**Background**

A science museum wants a life-size humanoid robot that sits at an ordinary grand piano and plays it with its own hands. Visitors stand close, mostly to one side, and should see the machinery that moves the arms. An exhibit workshop will build two robots a year. The piano stays unmodified.

**Goals**

- Play from music files, loud and soft, using black and white keys and the sustain pedal.
- Press a key with 10 N and the pedal with 60 N.
- Repeat a note six times a second.
- Play every major and minor triad in root position with either hand. Wider chords may be shared between the hands.
- Cover at least 300 mm of keyboard with each hand without moving the seat.

**Constraints**

- White keys: tops 730 mm above the floor, pitch 23.5 mm, travel 10 mm. Black keys stand 12 mm higher and leave 13 mm between them.
- Sustain pedal: 75 mm above the floor, travel 28 mm.
- The robot must pass through a door 800 mm wide, and weigh no more than 120 kg.
- Supply: 230 V mains, at most 1,500 W. Compressed air at 7 bar is available behind the stage.
- Use is indoors, during daily opening hours.
- An emergency stop to ISO 13850 must be within the operator's reach beside the keyboard. It must cut off everything that drives the robot, and the arms must not fall.
- After the power has been off, the robot must start without searching for its joint positions.
- The workshop must be able to reach the electronics without dismantling an arm.
- Cost aim: 60,000 euros a robot, including its share of tools.

**Design reasoning**

**What the keyboard asks of a hand**

A triad in root position spans a fifth, 94 mm on white keys. I set five fingers side by side at 24.5 mm, so the outer two stand 98 mm apart. Spreading fingers would reach an octave, but every finger would need a second axis. The brief lets wide chords be shared, so the fingers stay parallel. The centre finger reaches 13 mm past its neighbours and finds a black key while they stay on white ones. Rubber tips 8 mm wide go between black keys 13 mm apart.

**Air instead of ten small motors**

Ten gearmotors would need ten encoders and ten drive channels, and their weight would sit in the hands. A spring-return air cylinder weighs 20 g and needs one valve. Cost and wrist load both favour air, which the hall already has. Valves sit in the forearm, so the hoses are short enough to try for six strokes a second. A proportional regulator sets each hand's loudness from 1 to 6 bar.

Each 10 mm stroke turns a 20 mm crank through 28°. With an 8 mm bore a long finger would give 27 N × 20.3 / 54.9 = 10 N on a white key's bed. On a black key the tip lies further out, and it would give only 27 × 20.6 / 63.4 = 8.8 N. So all fingers have cylinders of 10 mm bore: 42 × 20.6 / 63.4 = 13.6 N there, and 42 × 20.6 / 77.4 = 11.2 N from the longer centre finger.

The levers and links are milled 6061 aluminium. Bronze bushes run on one ground stainless shaft.

**Wrist and arm under five held keys**

At 6 bar five fingers would push back with 77 N, and ask about 12 N m of the wrist's pitch and 28 of the elbow. So the controller lowers the regulator's pressure for such chords, to 4.4 bar for five white keys, and keeps a hand's fingers to 54 N together. The loads below use that limit and estimated arm weights.

- Wrist pitch: 8.6 N m. A flat 30 W motor's gearhead carries only 3 N m, so a 4:1 pinion and sector follow it. They give 0.055 × 224 × 0.77, rated at 9.4 N m. Tooth load is 8.6 / 0.038 = 226 N on C45 steel.
- Elbow: 54 N at about 0.42 m, less the forearm's weight, is 18 N m. A 240:1 gearmotor and 2:1 bevel pair are rated at 19.
- Shoulder pitch: about 19 N m with the arm 11° forward, against 24.
- Shoulder spread: 54 × 0.158 = 8.5 N m, against 24.
- Upper-arm turn: 54 × sin 12° × 0.42 = 4.7 N m, against 9.
- Wrist roll: with the hand yawed 24°, 54 N would ask 3.7 N m, which only the 3.9 peak covers. Beyond 17° of yaw the controller therefore keeps the fingers to 38 N: 38 × 0.17 × sin 24° = 2.6 N m, against 2.7. The centre finger and the two beyond it, on the side to which the hand is yawed, would ask 38 × (0.17 × sin 24° + 0.027 × cos 24°) = 3.6 N m. So for keys to one side the controller lowers the pressure further, for these three to 28 N, or 2.6 N m.
- Wrist yaw: almost no key load while the hand is level; rated 2.7 N m.
- Neck nod: 3 kg × 9.81 × 0.11 × sin 15° = 0.8 N m, against 5.5. Neck turn carries inertia only, against 7.

Crossed-roller bearings carry the shoulders and pairs of ball bearings the other arm joints. Bushes support the far side of the elbow, turn and wrist-pitch pinions. Gimbals, roll spindles and yaw shafts are 7075 aluminium.

**Shoulder drives that fit, and show**

An in-line shoulder drive needs 28 mm of reducer, 88 of motor and 27 of brake: 143 mm. Only 120 mm lies between the reducer's face and the robot's middle, so two would collide. A flat servo like the shoulder spread's is 77 mm deep and would fit, but would show visitors only a closed case. I stand the motors upright at the back of the chest. Each drives down through the deck, along a guarded belt and up into a right-angle 100:1 reducer. The chest shell is open at both sides, so visitors see the motors and their upright shafts. They could also reach those shafts and the moving arms, so a clear screen must keep them at a distance. Until it stands, the robot isn't safe to show. Its place, length and height have to be worked out from the stage's plan, which I still need from the museum.

The frame is bolted from aluminium plate. It stands on a welded steel column, 76.2 × 3.2 mm. Both hands lift with 108 N about 0.47 m ahead of it, or 51 N m. Over 339 mm that bends the column by 0.00017 rad, 0.08 mm at the fingertips.

**The pedal foot**

With the toes 19° up, the right sole meets the pedal 52 / sin 19° = 160 mm ahead of the ankle. Pressing 60 N asks 9.6 N m. A 25 mm bore cylinder in the shin pushes 265 N on a 40 mm arm, which makes 10.6 N m, or 66 N at the pedal. A 7 mm stroke would turn the foot 10°, and lower the pedal 28 mm if the leg were rigid. The leg's steel tube bends by an estimated 3 mm under 60 N, and that comes off the travel. So the stroke is 9 mm: it turns the foot 12.7° and lowers the pedal 35 mm, or 32 with the leg bent. The left foot is fixed flat.

**A seat that is also the cabinet**

The 700 mm wide pedestal holds supplies, computer, safety relay and air unit. A box of 6.35 mm plate could carry the column without a frame, but would add about 30 kg and take the 95 kg estimate past 120. I weld a frame of 38.1 mm tube and hang 1.2 mm sheet on it.

The supplies deliver 600 W at 48 V and 750 W at 24 V. At 90% efficiency that is the full 1,500 W, so there is no room for an on-board compressor.

**Skin for two robots a year**

Injection moulds cannot be paid for by two sets a year, and hand laminating costs hours for each shell. Chest, pelvis, head, thighs and shins are vacuum-formed from ABS with a 3 mm wall. They split at a seam, and trunk and leg shells lean in from it by 3.5° so that they leave the tool. Small covers with pads, ribs or undercuts are sintered in PA12, which needs no tool. Most large flat plates are laser-cut, and their bearing seats are bored afterwards.

**Leads across the joints**

Each arm's cable and air hose share a conduit that hangs from chest to upper arm. The shoulder's far corner asks an estimated 440 mm outside the chest. A fixed loop that long would swing about, so 220 hangs outside and a spring reel pays out 230 more. Loops at elbow and wrist take up those joints' motion.

**Stopping and starting**

The operator's stop, a button to ISO 13850 on a 1 m floor stand, comes with the robot and has a 5 m lead. It plugs into the same two-channel chain as the button on the door; unplugged, nothing runs. It drops both drive rails and dumps the air supply. The chest's two tanks empty back through their hoses, by a dump valve on each outlet of the regulator. Spring brakes hold shoulder pitch, shoulder spread and elbow. Battery-backed encoders keep count with the power off. Each servo joint also has reamed holes in both links, where a 3 mm dowel sets its zero.

**Building and servicing**

The pedestal comes first, then column and leg frames, pelvis, chest frame and neck. Arms are built on the bench and bolted to their shoulder servos. Chest shells, head, door, feet and leg shells follow. The pedestal's back opens. Forearm shells come off sideways and bare the boards, and elbow covers sit on magnets.

**Check against the brief**

- Key force 10 N: not shown yet, even for one key at a time. The air unit feeds the proportional regulator with 6 bar, and that needs more at its inlet than it gives. The centre finger on a black key needs about 5.4 bar, so the air unit must be set nearer the hall's 7. At a full 6 bar white keys get 12 to 17 N at the bed and black keys 11 to 15, before friction, for which the centre finger on a black key leaves least, 1.2 N. Five white keys held together get less: 8.5 to 12 N each under the 54 N limit, and 6 to 8 under the 38 N one. Under that one a triad's centre finger gets 10 N on a white key and 9.4 on a black one, and three fingers to one side, kept to 28 N, get 8 to 11 each. Whether the regulator changes its pressure fast enough between chords is to be tested.
- Pedal 60 N: met on paper, 66 N before friction, which has to be measured, since only 6 N are left for it.
- Six repeats a second, and the loudness range: to be tested.
- Triads: to be tested. The tightest four leave an estimated 1 mm sideways. Sixths and octaves are out of one hand's reach.
- 300 mm of keyboard: met. Turning the arm 23° out gives 97 mm, 12° of spread 61, turning it 16.4° in 71 and the hand 98: 327 mm.
- Pedal travel: met on paper, 32 mm with the leg bent, against 28.
- Key and pedal heights: met. Fingers have 3 mm of travel to spare at the white key bed.
- Door: met, 706 mm over the screw heads.
- 120 kg: estimated at 95, to be weighed.
- 1,500 W: to be measured at full load, since it hangs on 90% efficiency. With the dump valves the 24 V supply gives up to 30.6 of its 31 A. Brakes for the upper-arm turn would ask about 0.5 A more, so with them the upper-arm turn motors must be held to less current.
- Stop: missed, because the arms can still sag. Drive power and the air supply are cut, and the chest's air tanks are dumped; how fast they empty is to be tested. Shoulders and elbows hold, but upper-arm turn, wrists and neck have no brakes, so a forearm, a hand or the head can sag. Each upper-arm turn motor needs a spring brake, whose room, weight and current have to be worked out. Behind the wrists' roll and pitch motors there is no room for brakes, so relays on the wrist and neck drivers, which rest closed, short their motors' windings when the power drops; how slowly hands and head then sink is to be tested.
- Start without searching: met while the encoder battery lasts. How long its 8.5 Ah feed sixteen encoders has to be worked out from their standby current.
- Access to electronics: met with the covers off. The eyes' lamp board lies behind a rib bonded into the head, so the rib has two holes in line with the board's screws; the board then comes out over it, through the head's open back.
- Drives in view: met for shoulder pitch, through the open chest sides. The drives in the arms stay covered. Does the museum want windows in the sleeves too?
- Cost: not costed. Air fingers, formed and sintered shells and laser-cut plate serve it. Parts, hours and tools have to be priced against the 60,000 euros before release.
- Daily use: not shown. The life of finger bushes, cylinders, belts and flexing leads has to be worked out from the hours played a day, which I need from the museum.
- Music files: not shown. The pedestal holds the computer, but its software isn't part of the model and has to be proved on the robot.

Thin margins are wrist roll with the hand yawed 24°, the elbow and wrist pitch under five keys, and 10 mm of spare conduit. They rest on estimates, so the arms have to be weighed and the conduit tried in the shoulder's far corner. If a drive falls short, the controller must hold the fingers to less force; if the conduit does, it must be made longer.

The model that follows has neither the screen nor the upper-arm brakes yet, and both hold up its release. The operator's stop, with its stand and lead, isn't drawn either.

design.py (build123d, millimetres) builds the pieces and their assembly, and ends with product, the parts list, where each made piece names the folder of its shop programs. Part 1 of 6:

FILE: design.py
"""Seated humanoid that plays a grand piano. It faces -x; its left side is -y."""

import functools
import math
from bisect import bisect
from contextlib import contextmanager
from itertools import accumulate

from build123d import *


# ---------------------------------------------------------------- sizes
# Stock sheet and plate
T1, T3, T5, T6, T8, T10, T13 = 1.21, 3.04, 4.76, 6.35, 7.94, 9.53, 12.7
PITCH = {2.5: 0.45, 3: 0.5, 4: 0.7, 5: 0.8, 6: 1, 8: 1.25, 10: 1.5, 12: 1.75}
CLEAR = {2.5: 2.9, 3: 3.4, 4: 4.5, 5: 5.5, 6: 6.6, 8: 9, 10: 11}
LEAD, PRESS = 0.5, 0.02  # lead-in of seats and spigots; undersize of a hole for a dowel
EDGE_BREAK = 0.3  # on cut edges that a hand meets
K5, M7 = 0.01, 0.01  # oversize of a bearing's journal; undersize of its seat
F7 = {8: 0.02, 10: 0.02, 14: 0.03}  # undersize of a journal that runs in a wrapped bush
KEYS = {8: (2, 0.8, 1), 10: (3, 1.2, 1.4)}  # DIN 6885, by shaft: width, how far the key stands out, depth of the hub's keyway
SPRING_PIN = 2  # ISO 8752
DOWEL, DOWEL_LONG, SLIP = 3, 10, 0.02  # ISO 2338; half of it is pressed into a block, and the plate's hole is this much larger
# With a joint as drawn, a 3 x 50 dowel slips through a reamed zero hole in each of its two links, and its encoder is set there
ZERO_HOLE = DOWEL + SLIP
BEARINGS = {"108": (8, 22, 7), "6800": (10, 19, 5), "6801": (12, 21, 5), "6901": (12, 24, 6), "6804": (20, 32, 7)}
BUSHES = {"Elbow bush": (10, 12, 8), "Pinion bush": (14, 16, 10), "Pitch bush": (8, 10, 6)}  # ISO 3547, PTFE-lined, for H7 seats
UP, DOWN, FORE, AFT, LEFT, RIGHT = (0, 0, 1), (0, 0, -1), (-1, 0, 0), (1, 0, 0), (0, -1, 0), (0, 1, 0)

# Skeleton
SEAT = 512
SHOULDER_X, SHOULDER_Z = -28, 1070
SHOULDER_Y = 238
UPPER_ARM, FOREARM = 295, 250
NOD_Z = 1296
HIP = (-60, 88, 598)
SPLAY, THIGH_SLOPE, THIGH = 17, 11, 318
SHIN_LEAN = {"left": 6, "right": 15}
# The right sole rests on a grand piano's sustain pedal, 150 ahead of the ankle: 75 above the floor when raised, 47 when pressed
ANKLE_Z, TOES_UP, ANKLE_SWING = {"left": 52, "right": 75}, 19, 12.7
TOES_IN = {"left": 0, "right": 12}
KEY_PITCH = 23.5  # standard piano keyboard

# Pedestal
BOX_FRONT, BOX_BACK, BOX_HALF, BOX_LOW = -72, 300, 350, 28
BOX_X, BOX_DEPTH = (BOX_FRONT + BOX_BACK) / 2, BOX_BACK - BOX_FRONT
LID_SKIRT, LID_BEND, WRAP_BEND = 14, 5, 3
WRAP_TOP = SEAT - LID_SKIRT - 0.5
FEET = [(x, y) for x in (-26, 250) for y in (-298, 298)]
PANEL_SCREWS = (70, 360)
POST, POST_WALL, RIVET_NUT = 38.1, 3, 7  # welded frame
FRAME_GAP, PANEL_HOLE = 1.5, 7  # the covers stand off the welded frame on the rivet nuts' heads, and their holes take up its scatter
FLOOR_TOP, SEAT_UNDER = BOX_LOW + T6, SEAT - T1 - T8
POST_X, POST_Y = BOX_DEPTH / 2 - T1 - FRAME_GAP - POST / 2, BOX_HALF - T1 - FRAME_GAP - POST / 2
# Controls on the base plate: centre, size
CONTROLS = {"Drive supply": ((90, -215), (218, 105, 63)), "Logic supply": ((90, -85), (250, 127, 41)),
            "Computer": ((50, 60), (150, 110, 50)), "Touch regulator": ((50, 152), (100, 50, 100)), "Air unit": ((50, 215), (130, 50, 125))}
RAIL_AT, RAIL_LONG, RAIL_HIGH = (205, 132), 300, 7.5  # 35 mm DIN rail with its units: places, width, depth, height
RAIL_UNITS = {"Encoder battery": ([-124], 18, 85, 65), "Bus module": ([-102], 22.5, 85, 75), "Terminal strip": ([-58], 62, 45, 45), "Safety relay": ([-14], 22.5, 99, 112),
              "Contactor": ([22, 69], 45, 77, 86), "Breaker": ([116], 36, 85, 70)}
EARTH_STUDS = {"inlet": (265, 250), "door": (275, 150), "wrap": (150, 300), "Drive supply": (240, -200), "Logic supply": (240, -70), "Terminal strip": (275, 70)}  # in the base plate
DOOR_EARTH_AT, WRAP_EARTH_AT = (170, 310), (150, 160)
INLET_AT = (200, 230)  # (x, z) in the wrap's right side, which stays on when the door comes off
# Door fittings (y, z)
FAN_AT, FAN_HOLES, STOP_AT, AIR_AT, LINK_AT = (-170, 380), 105, (0, 430), (270, 300), (60, 260)
RESET_AT, REMOTE_STOP_AT = (90, 430), (120, 350)

# Column
COLUMN_X, COLUMN_D, COLUMN_WALL, CABLE_BORE = 24, 76.2, 3.2, 60
FOOT_FLANGE, FOOT_CIRCLE = 180, 150
HARNESS = {"drive": (-18, 11, 8), "air": (-4, 22, 6), "arm": (14, 15, 5), "brake": (-6, 9, 4), "neck": (0, 0, 5)}  # a right-hand lead's place in the column, and its diameter
DECK_TOP = 883
DECK_UNDER = DECK_TOP - T10
HEAD_SCREWS = [(COLUMN_X + x, y) for x in (-50, 50) for y in (-26, 26)]

# Chest frame
DECK = (-116, 136, 138)
SIDE_Y, SIDE_TOP = 120, 1122
SIDE_FOOT_SCREWS, SIDE_FOOT_DOWELS, SIDE_HEAD_SCREWS = (-62, -20, 36), (-50, 24), (-60, -20)
MOTOR_AT, SHELF_TOP = (110, 92), 969
LAY_Y = 64
PILLARS = [(x, y) for x in (84, 136) for y in (-52, 52)]
RECEIVER_AT, RECEIVER_SCREWS = (-84, 88), 20
SERVO_DRIVE_AT, SERVO_DRIVE_SCREWS = (-78, 27), 31
STAY_FOOT, STAY_HEAD, STAY_POST = (72, 930), (40, 1022), 15.875
CONDUIT_AT, CONDUIT_D, CONDUIT_LOW, CONDUIT_BEND = (52, 108), 13, 767, 64
CONDUIT_RIB, CONDUIT_RIB_PITCH, CONDUIT_CREST = 2, 4.5, 14
# A conduit slides in its guide. Its spare length stands in the chest as a bow, which a spring reel draws up again
GUIDE_D, GUIDE_BORE, GUIDE_MOUTH = 18, 14.5, 812
ANCHOR_X, BOW_X, BOW_TOP = 66, 38, 1094
REEL_AT, REEL, REEL_SCREWS = (10, 60), (34, 34, 16), 23
CLIP_AT = (52, 1014)  # holds the spread servo's cable on a side plate's back
CLIPS, CLIP_BAND = {"Cable clip": (6, 4, 10), "Conduit clip": (CONDUIT_D, 6, 17)}, 0.8  # bore, screw, and the reach between them
REDUCER_PILOT, REDUCER_CIRCLE, REDUCER_FACE, REDUCER_SQUARE = 70, 82, 138, 15
COUPLING_Z, COUPLING_D, COUPLING_LONG, COUPLING_SCREW, SHAFT_GAP = 919, 22, 22, 6.5, 2
CHEST_BELT_Z, SHAFT_FLAT = 859.5, 3.5
# From the middle of a belt. The idler stands at half its throw, where the belt is taut; its whole throw takes up 2 of belt
IDLER_AT, IDLER_D, IDLER_THROW, BELT_GUARD_SCREW = 14.3, 16, 6, (48, 1.5)
NECK_BOARD_AT, NECK_CABLE_AT, NECK_CABLE_HOLE = (-62, 0), (-66, 58), 24

# Shoulder, in the frame of its centre
ACTUATOR_FACE, ACTUATOR_PILOT, ACTUATOR_CIRCLE, OUTPUT_CIRCLE = -25, 58, 67, 32
YOKE_FRONT, YOKE_R, YOKE_HALF, YOKE_FOOT = -35, 41, 28, 12
FORK_FRONT, FORK_BACK, FORK_HALF, FORK_SHELF, FORK_LOW = -48, -35.5, 23, -48, -58
BRACKET_SCREWS, BRACKET_Y = (8, 17), 50
CAP_SCREWS, FORK_TOP, SERVO_R = (-32, -13), 22, 38
CAP_RIB, CAP_RIBS, CAP_RIB_FROM, CAP_REST, CAP_RUN = 3, (-42, -12, 24), -18, 0.3, 1  # ribs in a cap; their gap to the fork, and to what turns under them
SHOULDER_ZERO, SPREAD_ZERO = 30, 35  # zero holes: the angle on the reducer's screw circle; the radius about the spread axis

# Swivel: the turning joint of upper arms and neck, z = 0 on the block's gear side
GEAR_TEETH, PINION_TEETH, MODULE, BACKLASH = 57, 19, 1, 0.05
SWIVEL_OFFSET = MODULE * (GEAR_TEETH + PINION_TEETH) / 2
SWIVEL_HIGH, SWIVEL_HALF, SWIVEL_WEB, SWIVEL_FACE, SWIVEL_CIRCLE = 22, 28, 5, 18, 36
GEAR_FROM, GEAR_TO = 8, 16
SWIVEL_SIDE_SCREWS, SWIVEL_DOWELS = [(-13, -16), (13, -16), (0, -6)], [(-16, -10.5), (16, -10.5)]
SWIVEL_FOOT_SCREWS, SWIVEL_ZERO = [(-20, -9), (-20, 9), (5, -22), (5, 22)], (-17, 15)
BRIDGE_WIDE, BRIDGE_HALF, BRIDGE_SPAN, BRIDGE_UNDER, BRIDGE_SEAT = 20, 22, 26, GEAR_TO + 0.5, 20  # carries the pinion's far end
BRIDGE_TOP = BRIDGE_UNDER + BUSHES["Pinion bush"][2]
BRIDGE_SCREWS, BRIDGE_DOWELS = [(4.5, -17.5), (4.5, 17.5)], [(-4.5, -17.5), (-4.5, 17.5)]
SWIVEL_Z = FORK_LOW - SWIVEL_FACE
MOTOR_CIRCLE, MOTOR_PILOT = 26, 16  # 32 mm planetary gearheads

# Upper arm and elbow, in the frame of the elbow
ARM_HALF, ARM_TOP = 22, UPPER_ARM + SWIVEL_Z
ARM_OUT = SWIVEL_HALF + T8
ELBOW_PLATE_Z, ELBOW_PLATE_SCREW, ELBOW_PLATE_DOWEL, ELBOW_CIRCLE, ELBOW_BORE = 36, 12, 17.5, 36, 14
STIRRUP_Y, STIRRUP_LOW, STIRRUP_SILL, STIRRUP_WINDOW, STIRRUP_CORNER = (-8.5, 7.5), 8.5, 16.5, 33, 5  # carries the far end of the elbow motor's shaft
BEVEL_MODULE, BEVEL_TEETH, BEVEL_PINION, BEVEL_FACE, BEVEL_CIRCLE = 1.5, 36, 18, 10, 26
BEVEL_BACKLASH = 0.06  # of the lapped pair: 0.13 degrees at the elbow
ELBOW_SHIM, ELBOW_ZERO = (12.1, 15, 1), (-17, 13)
ELBOW_MOTOR_COLLAR, BEVEL_PINION_BACK = (13, 3), 35.5  # the step on the motor's shaft, and its distance from the face
GUARD_R, GUARD_WALL, GUARD_SCREWS = 30, 2, (-7, 2)
SLEEVE_SCREWS = [(-50.5, 214, 35), (-46.5, 102, 30), (50, 214, 35), (45.5, 80, 30)]  # where a dome head bears (x, z), and its screw's length
COVER_MAGNETS, MAGNET_D, MAGNET_T = [(-16.5, -6), (16.5, -6)], 5, 3
BOARD, BOARD_HOLES, BOARD_T, SPACER = (80, 38), (73, 29), 1.6, 3
BOARD_CORNER, CLEAR_BOARD, ARM_BOARD_Z = 2, 3.2, 148
# Plugs at the edges of a board: mouth and the way it faces
PORTS = {"in": ((-40, 0), FORE), "out": ((40, 0), AFT), "motor 1": ((14.5, 19), RIGHT), "motor 2": ((-12, 19), RIGHT), "motor 3": ((14.5, -19), LEFT), "switched": ((-12, -19), LEFT)}
BUS_PEGS, BUS_PEG_D = (4.6, 2.35), 3  # Micro-Fit 3.0 bus plugs: their pegs, from the edge and from the middle

# Forearm, in the frame of the elbow
FORE_IN, FORE_HALF = 22.5, 18.5
FORE_OUT = FORE_IN + T5
ROLL_PLATE_X, BULKHEAD_X, BULKHEAD_T, BULKHEAD_REACH, ROLL_FACE = -114, -140, 22, 35, -170
BULKHEAD_MID = BULKHEAD_X - BULKHEAD_T / 2
FORE_SCREW_Z, SHELL_SCREW_Y = 12, 13
ROLL_PLATE, ROLL_PLATE_SCREW = (44, 47), (14.5, 19.5)
ROLL_SPIGOT, ROLL_SPIGOT_HIGH, ROLL_SPIGOT_PLAY = 39, 2, 0.08
BULKHEAD_DOWELS = [(-4.5, -14.5), (-4.5, 14.5)]  # from its back
DOWEL_SLOT = 0.8  # a plate takes the second dowel in a slot, this much longer than wide, that points at the first
FORE_BOARD_X = -102  # leaves 19 for the bus plug and its wires in front of the elbow cover
FORE_WINDOW_X, MANIFOLD_SCREW_X, ROLL_CIRCLE = -83, -58, 26

# Wrist, in the frame of its centre
CHEEK_IN, CHEEK_R, CHEEK_HALF, CHEEK_SCREW_Z, CHEEK_DOWEL_Z = 17, 14, 20, 12, 17
WRIST_BASE = FOREARM + ROLL_FACE
SECTOR_TEETH, SECTOR_HALF = 76, 30.8  # teeth of the whole wheel, and half the angle that is kept of it
SECTOR_Y, SECTOR_FACE, SECTOR_LONG, SECTOR_HUB, SECTOR_SCREW_Z = 24, 6, 12.5, 20, 9.3
PITCH_CENTRES = MODULE * (SECTOR_TEETH + PINION_TEETH) / 2
PITCH_MOTOR_D, CHEEK_RING, CHEEK_WEB = 43, 25, 2
COVER_GAP, COVER_WALL, COVER_CORNER, COVER_SWEEP = 0.8, 1.5, 3.3, 59  # of a wrist's gear cover; half the angle that it leaves the sector
COVER_SCREW, COVER_DOWEL = (1.5, 17), (16.5, 7)  # from the pinion
GIMBAL_HALF, GIMBAL_BACK, GIMBAL_LOW, GIMBAL_TOP, YAW_CIRCLE, HAND_CIRCLE = 16, 20, -22, 12, 32, 19
YAW_FLANGE = 26  # the heads of the yaw motor's screws pass it
PITCH_ZERO, YAW_ZERO = (26, 0), (16, 0)

# Hand, in the frame of the wrist
PALM_UNDER, PALM_TOP, PALM_HALF, PALM_NECK, PALM_HUB = 19, 26, 58, 12, 13.5
WALL_BACK, WALL_FRONT = -76, -84
KNUCKLE = (-112, -12)
CRANK, STROKE = 20, 10
FINGER_T, LINK_WIDE, LUG_WIDE, JOINT_R = 8, 14, 8, 6.5
FORK_PLAY = 0.16  # of lever and fingertip in a middle link's forks
TIP_T, TIP_CAP_WIDE = 6, 8  # a tip goes down between two black keys, which leave it 13
FINGER_PITCH = KEY_PITCH + 1  # the outer fingers span a fifth on white keys (94) and on black ones (96 to 106)
FINGER_Y = [k * FINGER_PITCH for k in range(-2, 3)]
# Reach and rise. Every tip hovers 3 to 4 over the black keys (12 high) and meets the white keys' bed (10 down) with 3 or more to spare,
# so any finger takes either kind. The centre finger reaches 13 past its neighbours: to a black key while they stay on the white keys' heads
LEVERS = {"short": (28, 13), "long": (32, 14), "centre": (45, 14)}
FINGERS = ["short", "long", "centre", "long", "short"]
MIDDLE, MIDDLE_DROOP, TIP, TIP_DROOP = 29, 28, 25, 62
CURL_PIN = 4.2  # from a finger's screw to the pin that fixes its curl
BUSH_LONG = FINGER_PITCH - LUG_WIDE - 0.3
ROD_Z = KNUCKLE[1] + CRANK

# Neck
NECK_LOW = SIDE_TOP + T6 + SWIVEL_HIGH + SWIVEL_FACE
NECK_TOP = NOD_Z + GIMBAL_LOW
COLLAR_D, RIB_D, RIB_PITCH, RIB_COUNT, RIBS_LOW = 72, 104, 14, 4, 1200

# Legs: the frame is a bent tube
LEG_D, LEG_WALL, LEG_BEND, LEG_ROOT, TONGUE = 25.4, 3, 50, 80, 34
ANKLE_HIGH, PEDAL_ARM, PEDAL_BRACKET, PEDAL_STROKE = 52, 40, 125, 9
HOSE_HOLE, HOSE_HOLE_D = 250, 9
ANKLE_SEAT, ANKLE_BUSH_BORE, ANKLE_BUSH_LONG = 12, 8.1, 9.5  # pressing closes the bore by 0.04, which leaves 0.05 on the m6 dowel
FOOT_SEAM, FOOT_SCREW_Z, ANKLE_HALF = 6, 34, 43
SOLE_SCREWS = [(FOOT_SEAM, y) for y in (-24, 24)]
HORN_SCREWS = [(x, 0) for x in (-52, -30)]
THIGH_SCREWS, KNEE_SCREW, SHIN_SCREWS = (130, 215), 262, (312, 104)

SKIN, PRINTED, SKIRT, DRAFT = 3, 2.5, 16, 3.5
SEAM_GAP, SEAM_SCREW, GLUE, PAINT = 0.3, 10, 0.12, 0.06
# Chest: half outlines (height, reach from the seam) on the middle, at the crease and at the side opening
CHEST_SEAM, CHEST_CREASE, CREASE_SOFT, CHEST_HALF = 16, 140, 3.5, 162
FLUTE_Y, FLUTE_SOFT, FLUTE = 150, 7.5, (0, 0, 0, 2.5, 4, 4, 4, 2.5, 0, 0, 0, 0)  # a scoop beside the front's crease; its depth at each point of the outline
CHEST = {"front": ([(1200, 0), (1192, 62), (1169, 114), (1132, 152), (1080, 173), (1012, 178), (942, 172), (884, 159), (840, 143), (822, 110), (814, 58), (810, 0)],
                   [(1172, 0), (1165, 56), (1143, 103), (1110, 139), (1066, 161), (1008, 167), (942, 160), (886, 148), (845, 133), (828, 102), (820, 54), (816, 0)],
                   [(1150, 0), (1143, 50), (1122, 90), (1092, 116), (1053, 134), (1002, 144), (942, 144), (888, 139), (849, 128), (832, 97), (825, 51), (821, 0)]),
         "back": ([(1200, 0), (1191, 56), (1168, 106), (1130, 147), (1080, 172), (1020, 181), (955, 172), (895, 152), (848, 133), (823, 102), (814, 54), (810, 0)],
                  [(1172, 0), (1165, 52), (1145, 96), (1113, 133), (1070, 155), (1016, 162), (955, 153), (897, 135), (853, 118), (829, 90), (820, 48), (816, 0)],
                  [(1150, 0), (1143, 48), (1125, 86), (1098, 116), (1060, 134), (1012, 139), (955, 131), (899, 116), (858, 103), (835, 78), (826.5, 42), (823, 0)])}
NECK_HOLE, WAIST_HOLE, CONDUIT_SLOT = 70, 84, 20
COLLAR_WINDOW = [(-62, 1172), (62, 1172), (36, 1088), (-36, 1088)]
CHEST_TOP_SCREWS, CHEST_LOW_SCREW = (62, 116), 140
# Pelvis: height above the seat, half width, reach to the front and to the back
PELVIS_SEAM, PELVIS_HIGH, PELVIS_FULL, PELVIS_RIM, WAIST_GAP = 28, 232, 2.3, 3, 1
PELVIS = [(-18, 130, 150, 143), (50, 130, 152, 143), (120, 126, 152, 138), (185, 116, 147, 123), (222, 106, 138, 108), (250, 92, 124, 89)]
PELVIS_SCREWS, STRIP_SCREW_Y = (24, 192), 102
LEG_SLOT = (76, 116, 108)
# Thigh and shin: distance from hip or ankle, half height, half width
THIGH_ROWS = [(-105, 58, 55), (-45, 70, 67), (20, 74, 69), (110, 72, 66), (200, 68, 63), (280, 61, 58), (385, 44, 45)]
KNEE_CUT = (292, 45)  # where the knee cover begins, and its slant
HIP_EDGE = {"outer": [(5, 80), (-1, 67), (-29, 56), (-51, 44), (-63, 23), (-63, 0), (-43, -31), (-21, -46), (9, -59), (35, -70), (44, -80)],
            "inner": [(5, 80), (15, 71), (28, 60), (37, 36), (45, 0), (51, -36), (53, -60), (44, -80)]}
SHIN_FROM, SHIN_TO, SHIN_RIM = 74, 414, 3
SHIN_ROWS = [(58, 67, 64), (100, 69, 66), (200, 67, 64), (300, 62, 59), (390, 56, 53), (430, 51, 48)]
# Printed covers: station, y0, y1, z0, z1, fullness, widest line
KNEE = [(215, -62, 62, -67, 67, 2.1, 0), (280, -58, 58, -61, 61, 2.1, 0), (338, -52, 52, -52, 52, 2.1, 0)]
KNEE_END = 378
CAP = [(-46, -61, 61, -66, 80, 2.3, 5), (-20, -63, 63, -68, 79, 2.3, 5), (4, -63, 63, -68, 76, 2.3, 4)]
CAP_TOP, CAP_HEM, CAP_TILT = 72, -29, 8
SLEEVE = [(24, -48, 48, -50, 44, 2.1, -2), (60, -53, 53, -54, 52, 2.1, -1), (115, -57, 57, -57, 58, 2.1, 0), (180, -58, 58, -59, 59, 2.1, 0), (256, -58, 58, -60, 58, 2.1, 0)]
SLEEVE_TOP, SLEEVE_RIM, SLEEVE_HEM, SLEEVE_SLANT = 251, 1.6, 58, 28
GLAND_X, GLAND_D, GLAND_FROM, GLAND_TO = 65, 19, 88, 122
FERRULE_D, FERRULE_COLLAR, FERRULE_GROOVE = 14, 15.6, (4, 7)  # the conduit's end turns in the gland
FOREARM_SHELL = [(-250, -51, 51, -45, 55, 2.4, 4), (-200, -49, 49, -43, 48, 2.4, 2), (-150, -48, 48, -42, 43, 2.5, 0), (-90, -47.5, 47.5, -46, 37, 2.7, -3), (-28, -47.5, 47.5, -50, 33, 2.7, -6)]
CUFF, CUFF_SLANT = -227, 17
CUFF_RELIEF_Z, CUFF_RELIEF_SLANT = -9, 45  # its lower corners sweep back, and the yaw motor passes them with the wrist pitched and rolled
FOREARM_HEM = [(-74, 42), (-71, -8), (-35, -54)]  # an arc, seen from the side
SHOE = [(-1, -52, 52, -176, 69, 2.4, -45), (28, -55, 55, -182, 71, 2.4, -45), (54, -54, 54, -168, 71, 2.4, -40), (73, -50, 50, -135, 69, 2.4, -28), (90, -38, 38, -82, 59, 2.4, -9)]
SHOE_HIGH = 85
SHOE_LIP = 1.5  # under the rim of the ankle's opening
# Head, from the chin up
CHIN = 1270
HEAD = [(1, -30, 30, -50, 14, 2.2, -12), (8, -45, 45, -76, 36, 2.2, -12), (27, -58, 58, -96, 63, 2.3, -12), (55, -71, 71, -108, 85, 2.3, -10), (102, -83, 83, -120, 101, 2.3, -8),
        (141, -90, 90, -129, 110, 2.3, -8), (175, -92, 92, -134, 113, 2.3, -8), (203, -88, 88, -132, 113, 2.3, -8), (229, -77, 77, -121, 109, 2.3, -6),
        (251, -58, 58, -99, 97, 2.3, 0), (264, -38, 38, -62, 76, 2.3, 8), (270, -19, 19, -15, 48, 2.2, 16), (271, -8, 8, 6, 28, 2, 17)]
HEAD_WALL, THROAT, THROAT_X, BACK_CUT, BACK_LEAN = 3, (53, 44), -7, (86, 150), 6
BACK_SCREWS, HEAD_SEAM = (224, 64), 0.16
BACK_RIM = 1.2  # the back cover ends in a blunt rim this far inside the head's edge
VISOR = [(0, 225), (36, 222), (63, 206), (76, 171), (75, 132), (67, 112), (42, 106), (18, 109), (0, 111)]
VISOR_FLOOR, EYE_AT, EYE_SPLAY, EYE_D, PUPIL_D = -62, (-90, 37, 153), 28, 52, 24
VISOR_MIDDLE, SOCKET_D, SOCKET_FLARE = 165, 58, 17
BEAD_WIDE, BEAD_PROUD = 2.6, 0.6  # round the visor
BROW, BROW_WIDE = [(4, 184), (38, 195), (80, 168)], 4  # a ridge that arches over each eye
IRIS_D, IRIS_HIGH = 32, 2.5  # a ring that stands out of the eye, round its pupil
EAR_FOOT, EAR_TILT, EAR_LONG = (-2, 63), 16, 142
MOUTH_Z = 65
MOUTH_WIDE, MOUTH_CORNER = 79, 14  # its round corners end blunt on the cheeks
HEAD_BRACKET_X, HEAD_RIB, HEAD_SCREWS_AT = 24, 8, [(y, z) for y in (-16, 16) for z in (132, 162)]
EYE_BOARD, EYE_BOARD_HOLES, LAMP_Y = (104, 28), 94, 32


# ---------------------------------------------------------------- features and lofts
ON_BASE, HANGING = (Align.CENTER, Align.CENTER, Align.MIN), (Align.CENTER, Align.CENTER, Align.MAX)
UPRIGHT = Plane((0, 0, 0), x_dir=UP, z_dir=AFT)  # a loft that rises, with its sections' z along x


def sin(degrees):
    return math.sin(math.radians(degrees))


def cos(degrees):
    return math.cos(math.radians(degrees))


def tan(degrees):
    return math.tan(math.radians(degrees))


def circle_of(diameter, count=4, start=45):
    return [(diameter / 2 * cos(start + k * 360 / count), diameter / 2 * sin(start + k * 360 / count)) for k in range(count)]


def corners(a, b):
    return [(u * a, v * b) for u in (-1, 1) for v in (-1, 1)]


def on_x(x, points):
    return [(x, y, z) for y, z in points]


def on_y(y, points):
    return [(x, y, z) for x, z in points]


def on_z(z, points):
    return [(x, y, z) for x, y in points]


def moved(points, u, v):
    return [(a + u, b + v) for a, b in points]


def facing(point, out):
    return Plane(point, z_dir=out).location


def side_plane(y):
    """Sketch plane with x and z as its axes; it extrudes toward -y."""
    return Plane.XZ.offset(-y)


def block(x0, x1, y0, y1, z0, z1, mode=Mode.ADD):
    with Locations(((x0 + x1) / 2, (y0 + y1) / 2, (z0 + z1) / 2)):
        Box(abs(x1 - x0), abs(y1 - y0), abs(z1 - z0), mode=mode)


def boss(points, out, d, high):
    with Locations(*(facing(p, out) for p in points)):
        Cylinder(d / 2, high, align=ON_BASE)


def bore(points, out, d, depth, lead=0.0):
    with Locations(*(facing(p, out) for p in points)):
        Cylinder(d / 2, depth, align=HANGING, mode=Mode.SUBTRACT)
        if lead:
            Cone(d / 2, d / 2 + lead, lead, align=HANGING, mode=Mode.SUBTRACT)


def tapped(points, out, size, depth):
    """Blind tapped holes, with the tap drill three pitches deeper."""
    bore(points, out, size, depth)
    bore(points, out, round(size - PITCH[size] + 0.01, 1), depth + 3 * PITCH[size])


def dowel_holes(points, out, fit=-PRESS):
    """Blind and reamed, with the drill's point under them."""
    drill, depth = DOWEL - 0.2, DOWEL_LONG / 2 + 1
    bore(points, out, DOWEL + fit, depth)
    bore(points, out, drill, depth + 0.6)
    with Locations(*(facing(p, out) * Pos(0, 0, -depth - 0.6) for p in points)):
        Cone(0, drill / 2, 0.3 * drill, align=HANGING, mode=Mode.SUBTRACT)


def countersunk(points, out, size, depth):
    bore(points, out, CLEAR[size], depth, lead=(2.24 * size - CLEAR[size]) / 2)


def bearing_seat(points, out, bearing, through):
    """M7 seat for the outer ring, on a shoulder that clears the inner one."""
    _, outside, wide = BEARINGS[bearing]
    bore(points, out, outside - 3, through)
    bore(points, out, outside - M7, wide, LEAD)


def journal(bush):
    """The diameter that runs in a wrapped bush."""
    return BUSHES[bush][0] - F7[BUSHES[bush][0]]


def keyway(shaft, turn):
    """Right through a hub whose bore lies on z; turn: its angle from x."""
    wide, _, deep = KEYS[shaft]
    with Locations(Rot(0, 0, turn)):
        block(0, shaft / 2 + deep, -wide / 2, wide / 2, -50, 50, Mode.SUBTRACT)


def key_shape(wide, z0, z1, y0, y1, mode=Mode.ADD):
    """A key with round ends, or its slot, along z."""
    with BuildSketch(side_plane(y0)) as outline:
        with Locations((0, (z0 + z1) / 2)):
            SlotOverall(z1 - z0, wide, rotation=90)
    extrude(outline.sketch, y1 - y0, dir=RIGHT, mode=mode)


def turned(profile, plane=Plane.XY):
    """Revolves (radius, height) points about the plane's z; a third number is a chamfer at that corner."""
    with BuildSketch(Plane(plane.origin, plane.x_dir, -plane.y_dir)) as section:
        Polygon(*chamfered(profile), align=None)
    revolve(section.sketch, Axis(plane.origin, plane.z_dir))


def chamfered(profile):
    points = []
    for before, corner, after in zip([profile[-1], *profile], profile, [*profile[1:], profile[0]]):
        here = Vector(corner[:2])
        ends = [here + (Vector(other[:2]) - here).normalized() * corner[2] for other in (before, after)] if len(corner) > 2 else [here]
        points += [(p.X, p.Y) for p in ends]
    return points


def involute(teeth, module, backlash, steps=4):
    """One flank from root to tip: (radius, half the tooth's angle in degrees)."""
    pitch = teeth * module / 2
    base, root, tip = pitch * cos(20), pitch - 1.25 * module, pitch + module
    unrolled = lambda r: math.tan(math.acos(min(base / r, 1))) - math.acos(min(base / r, 1))
    half = lambda r: math.degrees((math.pi * module / 2 - backlash) / (2 * pitch) + unrolled(pitch) - unrolled(r))
    return [(r, half(r)) for r in (root + (tip - root) * k / steps for k in range(steps + 1))]


def spur_teeth(teeth, z0, z1):
    """Trims the blank between z0 and z1 to involute teeth; one stands on +x."""
    flank = involute(teeth, MODULE, BACKLASH)
    with BuildSketch(Plane.XY.offset(z0)) as gaps:
        with BuildLine():
            sides = [[(r * cos(a), r * sin(a)) for r, a in flank], [(r * cos(360 / teeth - a), r * sin(360 / teeth - a)) for r, a in flank]]
            for points in sides:
                Spline(*points)
            Line(sides[0][0], sides[1][0])
            Polyline(sides[0][-1], ((flank[-1][0] + 1) * cos(180 / teeth), (flank[-1][0] + 1) * sin(180 / teeth)), sides[1][-1])
        make_face()
    gap = extrude(gaps.sketch, z1 - z0, dir=UP, mode=Mode.PRIVATE)
    with PolarLocations(0, teeth):
        add(gap, mode=Mode.SUBTRACT)


def arch(power, count=12):
    """Half a superellipse from (1, 0) over (0, 1) to (-1, 0) at even steps; 2 is an ellipse, 3 is full."""
    fine = [(math.copysign(abs(cos(t)) ** (2 / power), cos(t)), abs(sin(t)) ** (2 / power)) for t in (k * 0.45 for k in range(401))]
    run = [0, *accumulate(math.dist(a, b) for a, b in zip(fine, fine[1:]))]
    spots = [(bisect(run, s := run[-1] * k / count) - 1, s) for k in range(1, count)]
    between = lambda i, t: tuple(a + (b - a) * t for a, b in zip(fine[i], fine[i + 1]))
    return [(1, 0), *(between(i, (s - run[i]) / (run[i + 1] - run[i])) for i, s in spots), (-1, 0)]


def even(rows, count):
    """Rows at even steps, on curves that pass through the given ones and never overshoot them."""
    steps = [math.hypot(b[0] - a[0], max(abs(v - u) for u, v in zip(a[1:5], b[1:5]))) for a, b in zip(rows, rows[1:])]
    rates = [[(v - u) / h for u, v in zip(a, b)] for a, b, h in zip(rows, rows[1:], steps)]
    slopes = [rates[0], *([2 * p * q / (p + q) if p * q > 0 else 0 for p, q in zip(a, b)] for a, b in zip(rates, rates[1:])), rates[-1]]
    out = []
    for i in range(count):
        s, k = i * sum(steps) / (count - 1), 0
        while k < len(steps) - 1 and s > steps[k]:
            s, k = s - steps[k], k + 1
        t, h = s / steps[k], steps[k]
        out.append([(1 + 2 * t) * (1 - t) ** 2 * a + t * (1 - t) ** 2 * h * p + t * t * (3 - 2 * t) * b + t * t * (t - 1) * h * q
                    for a, b, p, q in zip(rows[k], rows[k + 1], slopes[k], slopes[k + 1])])
    return out


def domed(row, tip):
    """Rows that close a body from this row to the station tip."""
    x, y0, y1, z0, z1, n, mid = row
    y = (y0 + y1) / 2
    return [(x + (tip - x) * math.sqrt(1 - f * f), y + (y0 - y) * f, y + (y1 - y) * f, mid + (z0 - mid) * f, mid + (z1 - mid) * f, n, mid)
            for f in (0.99, 0.96, 0.9, 0.8, 0.7, 0.55, 0.4, 0.25, 0.1)]


def inset(rows, wall):
    """The rows of the room inside a wall: each moves along the normal of the body's outline."""
    out = []
    for k, row in enumerate(rows):
        a, b = rows[max(k - 1, 0)], rows[min(k + 1, len(rows) - 1)]
        slant = math.atan2(b[2] - b[1] + b[4] - b[3] - (a[2] - a[1] + a[4] - a[3]), 4 * (b[0] - a[0]))
        out.append((row[0] + wall * math.sin(slant), *(row[i] + wall * math.cos(slant) * (1 if i % 2 else -1) for i in range(1, 5)), *row[5:]))
    return out


def ring_through(points):
    """A smooth closed wire through evenly spread points."""
    slope = lambda k: ((points[k + 1] - points[k - 1]) * 8 - points[k + 2] + points[k - 2]) / 12
    return Wire([Edge.make_spline(points, [slope(0), slope(-1)], periodic=True, parameters=list(range(len(points) + 1)), scale=False)])


def body(rows, wall=0.0, at=Plane.XY, count=12):
    """A smooth solid along the plane's x through rows (x, y0, y1, z0, z1, fullness, widest line); with a wall, the room inside it."""
    sections = []
    for x, y0, y1, z0, z1, power, mid in inset(even(rows, count), wall):
        half = arch(power, 10)
        ring = [(u, (z1 - mid) * v) for u, v in half[:-1]] + [(-u, (z0 - mid) * v) for u, v in half[:-1]]
        points = [Vector(x, (y0 + y1 + u * (y1 - y0)) / 2, mid + v) for u, v in ring[15:] + ring[:15]]
        sections.append(at * ring_through(points))
    return Solid.make_loft(sections)


def lining(solid, wall, count=36):
    """The room under an even wall in an upright body."""
    skin = max(solid.faces(), key=lambda face: face.area)
    steps = [k / count for k in range(count + 1)]
    around = steps[count // 4:-1] + steps[:count // 4]
    rings = [[skin.position_at(u, v) - skin.normal_at(u, v) * wall for u in around] for v in steps]
    for k in (0, -1):
        rings[k] = [Vector(p.X, p.Y, sum(q.Z for q in rings[k]) / count) for p in rings[k]]
    return Solid.make_loft([ring_through(ring) for ring in rings])


def dish(rings, wall=0.0, at=Plane.XY):
    """One side of a formed shell: rings (x, [(y, z), ...]) arch over the seam at z = 0. With a wall it is the room inside,
    which runs on below the seam and is the shape of the forming tool."""
    grid = [[Vector(x, y, z) for y, z in points] for x, points in rings]
    sections = []
    for k, ring in enumerate(grid):
        inward = math.copysign(tan(DRAFT), ring[-1].Y - ring[0].Y)
        ways = [Vector(0, inward, 1).normalized(), Vector(0, inward, -1).normalized()]
        steps = [0, *accumulate((b - a).length for a, b in zip(grid[len(grid) // 2], grid[len(grid) // 2][1:]))]
        stretch = sum((b - a).length for a, b in zip(ring, ring[1:])) / steps[-1]
        curve = lambda points: Edge.make_spline(points, [w * stretch for w in ways], parameters=steps, scale=False)
        if wall:
            outer, points = curve(ring), []
            for i, p in enumerate(ring):
                along = (grid[min(k + 1, len(grid) - 1)][i] - grid[max(k - 1, 0)][i])
                across = outer.tangent_at(p).cross(Vector(1, 0, 0)) * math.copysign(1, inward)
                points.append(p + across * wall * math.hypot(1, along.dot(across) / along.X))
            feet = [p + w * ((-SKIRT - p.Z) / w.Z) for p, w in zip((points[0], points[-1]), ways)]
            edges = [curve(points), *Wire.make_polygon([points[-1], feet[1], feet[0], points[0]], close=False).edges()]
        else:
            edges = [curve(ring), Edge.make_line(ring[-1], ring[0])]
        sections.append(at * Wire(edges))
    return Solid.make_loft(sections)


def arches(rows, power, count=9):
    """Rings for a dish from rows (x, half width, height), leaning in from the seam by the draft."""
    return [(x, [(u * (half - high * v * tan(DRAFT)), high * v) for u, v in arch(power)]) for x, half, high in even(rows, count)]


def surface(solid, inside, out):
    """Where a ray from inside leaves the solid, and the normal there."""
    point, normal = max(solid.find_intersection_points(Axis(inside, out)), key=lambda hit: hit[0].dot(Vector(out)))
    return point, normal if normal.dot(Vector(out)) > 0 else -normal


def beyond(point, out, mode=Mode.SUBTRACT):
    """Cuts away all that lies past a plane."""
    with Locations(facing(point, out)):
        Box(900, 900, 500, align=ON_BASE, mode=mode)


def screw_holes(seats, d, depth):
    """Holes square to a curved skin, from just outside it."""
    for point, normal in seats:
        bore([point + normal], normal, d, depth + 1)


# ---------------------------------------------------------------- skin
# Trunk shells are drawn about the middle of their seam
CHEST_ORIGIN = Pos(CHEST_SEAM, 0, DECK_TOP)
PELVIS_ORIGIN = Pos(PELVIS_SEAM, 0, SEAT)
WAY = {"front": -1, "back": 1}
PILOT = 2.8  # for 3.5 thread-forming screws


@functools.cache
def chest_form(half, wall=0.0):
    middle, crease, edge = CHEST[half]
    rings = []
    for y in range(-180, 181, 6):
        past = CREASE_SOFT * math.log1p(math.exp((abs(y) - CHEST_CREASE) / CREASE_SOFT))
        bulge, flank = (abs(abs(y) - past) / CHEST_CREASE) ** 2.2, past / (CHEST_HALF - CHEST_CREASE)
        points = [[m + (c - m) * bulge + (e - c) * flank for m, c, e in zip(*corner)] for corner in zip(middle, crease, edge)]
        scoop = math.exp(-((abs(y) - FLUTE_Y) / FLUTE_SOFT) ** 2) * (half == "front")
        rings.append((y, [(WAY[half] * (z - DECK_TOP), reach - scoop * deep) for (z, reach), deep in zip(points, FLUTE)]))
    return dish(rings, wall, Plane((0, 0, 0), x_dir=RIGHT, z_dir=(WAY[half], 0, 0)))


@functools.cache
def chest_seats(half, sides=(-1, 1)):
    """Screw seats beside the seam, over each shoulder and under each side."""
    x = WAY[half] * SEAM_SCREW
    return ([surface(chest_form(half), (x, s * y, 100), UP) for s in sides for y in CHEST_TOP_SCREWS],
            [surface(chest_form(half), (x, s * CHEST_LOW_SCREW, 100), DOWN) for s in sides])


def chest_shell(half):
    with BuildPart() as shell:
        add(chest_form(half))
        block(WAY[half] * SEAM_GAP, WAY[half] * 250, -CHEST_HALF, CHEST_HALF, -100, 350, Mode.INTERSECT)
        add(chest_form(half, SKIN), mode=Mode.SUBTRACT)
        bore([(-CHEST_SEAM, 0, 330)], UP, NECK_HOLE, 60)
        bore([(COLUMN_X - CHEST_SEAM, 0, -90)], DOWN, WAIST_HOLE, 40)
        if half == "front":
            with BuildSketch(Plane.YZ.offset(-60)) as window:
                Polygon(*moved(COLLAR_WINDOW, 0, -DECK_TOP), align=None)
                fillet(window.vertices(), 16)
            extrude(amount=150, dir=FORE, mode=Mode.SUBTRACT)
        else:
            with BuildSketch(Plane.XY.offset(-90)) as slots:  # open to the seam, so that the shell comes off past the conduits
                with Locations(*((0, s * CONDUIT_AT[1]) for s in (-1, 1))):
                    SlotCenterToCenter(2 * (CONDUIT_AT[0] - CHEST_SEAM), CONDUIT_SLOT)
            extrude(slots.sketch, 40, mode=Mode.SUBTRACT)
        screw_holes(sum(chest_seats(half), []), 4, 5)
    return shell.part


def make_chest_front():
    return chest_shell("front")


def make_chest_back():
    return chest_shell("back")


def inside_both(form):
    """Trims a rib to the room inside both halves of a shell."""
    for half in WAY:
        add(form(half, SKIN + 0.02), mode=Mode.INTERSECT)


RIB_HALF = 15
UPPER_RIB_SCREWS, LOWER_RIB_SCREWS = (80, 97), (102, 116)


def make_upper_rib_right():
    """Stands on the top plate and backs the chest's seam"""
    foot = SIDE_TOP + T6 - DECK_TOP
    with BuildPart() as rib:
        block(-RIB_HALF, RIB_HALF, 52, 126, foot, 330)
        inside_both(chest_form)
        block(-20, 20, 72, 105, foot + 5, 330, Mode.SUBTRACT)
        block(-20, 20, 40, 66, foot - 1, foot + 42, Mode.SUBTRACT)
        bore([(0, y, foot + 5) for y in UPPER_RIB_SCREWS], UP, CLEAR[4], 5)
        for half in WAY:
            screw_holes(chest_seats(half, (1,))[0], PILOT, 16)
    return rib.part


def make_upper_rib_left():
    return mirror(make_upper_rib_right(), Plane.XZ)


def make_lower_rib_right():
    """Hangs under the deck and backs the chest's seam"""
    with BuildPart() as rib:
        block(-RIB_HALF, RIB_HALF, 130, 148, -90, -T10)
        inside_both(chest_form)
        block(-RIB_HALF, RIB_HALF, 96, 132, -T10 - 5, -T10)
        bore([(0, y, -T10) for y in LOWER_RIB_SCREWS], UP, CLEAR[4], 5)
        for half in WAY:
            screw_holes(chest_seats(half, (1,))[1], PILOT, 16)
    return rib.part


def make_lower_rib_left():
    return mirror(make_lower_rib_right(), Plane.XZ)


def rolled(rows, edge, rim):
    """Rows (x, half width, height) whose rim rolls inward as it nears the edge."""
    roll = lambda x: 0.5 * rim * math.log1p(math.exp((x - edge) / rim + 2))
    return [(x, a - roll(x), b - roll(x)) for x, a, b in rows]


@functools.cache
def pelvis_form(half, wall=0.0):
    rows = rolled(even([(z, wide, front if half == "front" else back) for z, wide, front, back in PELVIS], 56), PELVIS_HIGH, PELVIS_RIM)
    return dish(arches(rows, PELVIS_FULL, len(rows)), wall, Plane((0, 0, 0), x_dir=UP, z_dir=(WAY[half], 0, 0)))


@functools.cache
def pelvis_seats(half, sides=(-1, 1)):
    return [surface(pelvis_form(half), (WAY[half] * SEAM_SCREW, 0, z), (0, s, 0)) for s in sides for z in PELVIS_SCREWS]


def pelvis_shell(half):
    with BuildPart() as shell:
        add(pelvis_form(half))
        block(WAY[half] * SEAM_GAP, WAY[half] * 200, -150, 150, 0.5, PELVIS_HIGH, Mode.INTERSECT)
        add(pelvis_form(half, SKIN), mode=Mode.SUBTRACT)
        if half == "front":
            inner, outer, high = LEG_SLOT  # slots for the leg frames
            with BuildSketch(Plane.YZ):
                with Locations(*((s * (inner + outer) / 2, 0) for s in (-1, 1))):
                    RectangleRounded(outer - inner, 2 * high, 14)
            extrude(amount=200, dir=FORE, mode=Mode.SUBTRACT)
        screw_holes(pelvis_seats(half), 4, 5)
    return shell.part


def make_pelvis_front():
    return pelvis_shell("front")


def make_pelvis_back():
    return pelvis_shell("back")


def make_pelvis_strip_right():
    """Stands on the seat and backs the pelvis's seam"""
    with BuildPart() as strip:
        with BuildSketch(Plane.YZ):
            Polygon((94, 0), (140, 0), (140, 204), (94, 204), (94, 180), (111, 130), (111, 6), (94, 6), align=None)
        extrude(amount=RIB_HALF, both=True)
        inside_both(pelvis_form)
        bore([(x, STRIP_SCREW_Y, 6) for x in (-8, 8)], UP, CLEAR[4], 6)
        for half in WAY:
            screw_holes(pelvis_seats(half, (1,)), PILOT, 16)
    return strip.part


def make_pelvis_strip_left():
    return mirror(make_pelvis_strip_right(), Plane.XZ)


# Thigh and shin shells run along x, with their seam in the leg's plane y = 0; "front" is the half toward -y
@functools.cache
def thigh_form(half, wall=0.0):
    return dish(arches(THIGH_ROWS, 2.1, 11), wall, Plane((0, 0, 0), x_dir=AFT, z_dir=(0, WAY[half], 0)))


@functools.cache
def shin_form(half, wall=0.0):
    rows = rolled(even(SHIN_ROWS, 75), SHIN_TO, SHIN_RIM)
    return dish(arches(rows, 2.1, len(rows)), wall, Plane((0, 0, 0), x_dir=AFT, z_dir=(0, WAY[half], 0)))


@functools.cache
def leg_seats(form, half):
    spots = [(x, s) for x in (THIGH_SCREWS if form is thigh_form else SHIN_SCREWS) for s in (-1, 1)]
    return [surface(form(half), (x, WAY[half] * 8, 0), (0, 0, s)) for x, s in spots]


def thigh_outline(edge):
    """What is kept of a thigh half, seen from the side: from its edge on the pelvis to the knee cover."""
    at, slant = KNEE_CUT
    with BuildSketch(Plane.XZ) as outline:
        with BuildLine():
            Spline(*HIP_EDGE[edge])
            Polyline(HIP_EDGE[edge][-1], (at - 80 * tan(slant), -80), (at + 80 * tan(slant), 80), HIP_EDGE[edge][0])
        make_face()
    return outline.sketch


def thigh_shell(half, edge):
    with BuildPart() as shell:
        add(thigh_form(half))
        block(-100, 400, WAY[half] * SEAM_GAP, WAY[half] * 100, -100, 100, Mode.INTERSECT)
        add(thigh_form(half, SKIN), mode=Mode.SUBTRACT)
        extrude(thigh_outline(edge), 100, both=True, mode=Mode.INTERSECT)
        screw_holes(leg_seats(thigh_form, half), 4, 5)
    return shell.part


def make_thigh_outer_right():
    return thigh_shell("front", "outer")


def make_thigh_inner_right():
    return thigh_shell("back", "inner")


def make_thigh_outer_left():
    return mirror(make_thigh_outer_right(), Plane.XZ)


def make_thigh_inner_left():
    return mirror(make_thigh_inner_right(), Plane.XZ)


def make_shin_shell():
    with BuildPart() as shell:
        add(shin_form("back"))
        block(SHIN_FROM, SHIN_TO, SEAM_GAP, 100, -100, 100, Mode.INTERSECT)
        add(shin_form("back", SKIN), mode=Mode.SUBTRACT)
        screw_holes(leg_seats(shin_form, "back"), 4, 5)
    return shell.part


def leg_former(form, x):
    """A cross bar that drops sideways on the leg's tube and backs both seams of a shell"""
    with BuildPart() as former:
        block(x - 8, x + 8, -14, 14, -80, 80)
        inside_both(form)
        block(x - 8, x + 8, -14, 20, -22, 22)
        bore([(x + 8, 0, 0)], AFT, LEG_D + 0.1, 16)
        block(x - 8, x + 8, -14, 0, -LEG_D / 2 - 0.05, LEG_D / 2 + 0.05, Mode.SUBTRACT)
        for half in WAY:
            screw_holes([seat for seat in leg_seats(form, half) if abs(seat[0].X - x) < 1], PILOT, 16)
        if form is shin_form and x == SHIN_SCREWS[1]:
            bore([(x + 8, 0, PEDAL_ARM)], AFT, 14, 16)
    return former.part


def make_hip_former():
    return leg_former(thigh_form, THIGH_SCREWS[0])


def make_thigh_former():
    return leg_former(thigh_form, THIGH_SCREWS[1])


def make_calf_former():
    return leg_former(shin_form, SHIN_SCREWS[0])


def make_shin_former():
    return leg_former(shin_form, SHIN_SCREWS[1])


@functools.cache
def knee_form(wall=0.0):
    return body(KNEE + domed(KNEE[-1], KNEE_END), wall, count=16)


@functools.cache
def knee_seats():
    """Two screws under the knee"""
    return [surface(knee_form(), (KNEE_SCREW, 0, 0), (0, s * sin(30), -cos(30))) for s in (-1, 1)]


def make_knee_former():
    """A saddle under the leg's tube that takes the knee cover's screws"""
    x0, x1 = KNEE_SCREW - 8, KNEE_SCREW + 8
    with BuildPart() as former:
        block(x0, x1, -36, 36, -80, -20)
        add(knee_form(PRINTED + 0.02), mode=Mode.INTERSECT)
        block(x0, x1, -20, 20, -22, 12)
        bore([(x1, 0, 0)], AFT, LEG_D + 0.1, 16)
        block(x0, x1, -LEG_D / 2 - 0.05, LEG_D / 2 + 0.05, 0, 14, Mode.SUBTRACT)
        screw_holes(knee_seats(), PILOT, 16)
    return former.part


def make_knee_cover():
    at, slant = KNEE_CUT
    with BuildPart() as cover:
        add(knee_form())
        beyond((at + 0.3, 0, 0), (-cos(slant), 0, sin(slant)))
        add(knee_form(PRINTED), mode=Mode.SUBTRACT)
        screw_holes(knee_seats(), 4, 5)
        with BuildSketch(Plane.XY.offset(-20)):  # slot for the leg's tube
            with Locations((THIGH - 42, 0)):
                SlotOverall(176, LEG_D + 18)
        extrude(amount=-60, mode=Mode.SUBTRACT)
    return cover.part


@functools.cache
def shoe_form(wall=0.0):
    return body(SHOE, wall, UPRIGHT, 9)


SHOE_SEAT = {"front": 51, "back": 49.5}


def shoe_shell(half):
    x = FOOT_SEAM + WAY[half] * SEAM_SCREW
    with BuildPart() as room:
        add(shoe_form(PRINTED))
        opening = section(section_by=Plane.XY.offset(SHOE_HIGH), mode=Mode.PRIVATE)
        beyond((0, 0, SHOE_HIGH - SHOE_LIP), UP)
        for s in (-1, 1):
            block(x - 7, x + 7, s * ANKLE_HALF, s * 70, FOOT_SCREW_Z - 7, FOOT_SCREW_Z + 7, Mode.SUBTRACT)
    with BuildPart() as shell:
        add(shoe_form())
        block(FOOT_SEAM + WAY[half] * SEAM_GAP, WAY[half] * 200, -70, 70, 1.5, SHOE_HIGH, Mode.INTERSECT)
        add(room.part, mode=Mode.SUBTRACT)
        extrude(opening, 2 * SHOE_LIP, both=True, mode=Mode.SUBTRACT)
        for s in (-1, 1):
            spot_face((x, s * SHOE_SEAT[half], FOOT_SCREW_Z), (0, s, 0), 4, 8)
    return shell.part


def spot_face(seat, out, size, depth):
    """A flat seat for a button head in a printed cover, and the screw's hole."""
    bore([Vector(seat) + Vector(out) * 12], out, 2 * size + 0.6, 12)
    bore([seat], out, CLEAR[size], depth)


def screw_pad(seat, out, size, depth):
    """A spot face on a low pad, so that the dome head stands out of a sloping cover."""
    boss([seat], -Vector(out), 2 * size + 0.2, 4)
    spot_face(seat, out, size, depth)


def make_toe():
    return shoe_shell("front")


def make_heel():
    return shoe_shell("back")


CAP_SEATS = (54, 60.5)

def cap_ribs():
    """Under a hand that leans on the cap they settle on the fork and straddle the servo, so its screws bear none of it"""
    with BuildPart() as ribs:
        block(-90, 90, -CAP_RIB / 2, CAP_RIB / 2, FORK_TOP + CAP_REST, 90)
        for x in CAP_RIBS:
            block(x - CAP_RIB / 2, x + CAP_RIB / 2, CAP_RIB_FROM, 90, FORK_TOP + CAP_REST, 90)
        bore([(YOKE_FRONT - CAP_RUN, 0, 0)], FORE, 2 * (YOKE_R + CAP_RUN), ACTUATOR_FACE - YOKE_FRONT + 2 * CAP_RUN)
        bore([(ACTUATOR_FACE, 0, 0)], FORE, 2 * (SERVO_R + CAP_RUN), 120)
    return ribs.part


def make_shoulder_cap_right():
    rows = CAP + domed(CAP[-1], CAP_TOP)
    with BuildPart() as room:
        add(body(rows, PRINTED, UPRIGHT, 16))
        add(cap_ribs(), mode=Mode.SUBTRACT)
        bore([(x, 80, 0) for x in CAP_SCREWS], RIGHT, 10, 80 - BRACKET_Y)
    with BuildPart() as cap:
        add(body(rows, 0, UPRIGHT, 16))
        beyond((0, 0, CAP_HEM), (sin(CAP_TILT), 0, -cos(CAP_TILT)))
        add(room.part, mode=Mode.SUBTRACT)
        with BuildSketch(Plane.YZ.offset(YOKE_FRONT - 4)):  # the yoke swings in this opening
            Polygon((-20, -60), (-20, 20), (-26, 90), (-90, 90), (-90, -60), align=None)
        extrude(amount=72, dir=AFT, mode=Mode.SUBTRACT)
        for x, y in zip(CAP_SCREWS, CAP_SEATS):
            spot_face((x, y, 0), RIGHT, 4, 12)
    return cap.part


def make_shoulder_cap_left():
    return mirror(make_shoulder_cap_right(), Plane.XZ)


SLEEVE_SCREW_Y = SWIVEL_HALF + T8 / 2


def make_sleeve_right():
    """Half of an upper arm's sleeve. Its shelf guards the swivel's gears, and the two halves close round the conduit's fitting."""
    shelf = ARM_TOP + GEAR_TO - 3
    with BuildPart() as room:
        add(body(SLEEVE, PRINTED, UPRIGHT, 8))
        for x, z, _ in SLEEVE_SCREWS:
            bore([(math.copysign(70, x), SLEEVE_SCREW_Y, z)], (x, 0, 0), 11, 70 - ARM_HALF - 0.05)
        block(-38, 38, -SWIVEL_HALF - 0.3, SWIVEL_HALF + 0.3, 72, 230)
        block(-70, 70, -70, 70, shelf, shelf + PRINTED, Mode.SUBTRACT)
        boss([(0, 0, shelf)], UP, 2 * GEAR_R + 4, PRINTED)
        block(0, SWIVEL_OFFSET + PINION_R + 1.5, -BRIDGE_HALF - 1, BRIDGE_HALF + 1, shelf, shelf + PRINTED)
    with BuildPart() as sleeve:
        add(body(SLEEVE, 0, UPRIGHT, 8))
        beyond((0, 0, SLEEVE_TOP), UP)
        fillet(sleeve.faces().sort_by(Axis.Z)[-1].edges(), SLEEVE_RIM)
        beyond((0, 0, SLEEVE_HEM), (-sin(SLEEVE_SLANT), 0, -cos(SLEEVE_SLANT)))
        block(45, GLAND_X, -8, 8, GLAND_FROM + 6, GLAND_TO)
        boss([(GLAND_X, 0, GLAND_FROM)], UP, GLAND_D, GLAND_TO - GLAND_FROM)
        add(room.part, mode=Mode.SUBTRACT)
        bore([(GLAND_X, 0, GLAND_FROM)], DOWN, FERRULE_D + 0.4, GLAND_TO - GLAND_FROM - 2)
        bore([(GLAND_X, 0, GLAND_FROM + FERRULE_GROOVE[0])], DOWN, FERRULE_COLLAR + 0.4, FERRULE_GROOVE[1] - FERRULE_GROOVE[0] + 0.3)
        block(45, GLAND_X, -6, 6, GLAND_FROM + 10, GLAND_TO - 2, Mode.SUBTRACT)
        beyond((0, SEAM_GAP, 0), LEFT)
        for x, z, long in SLEEVE_SCREWS:
            screw_pad((x, SLEEVE_SCREW_Y, z), (math.copysign(1, x), 0, 0), 4, long - 4)
    return sleeve.part


def make_sleeve_left():
    return mirror(make_sleeve_right(), Plane.XZ)
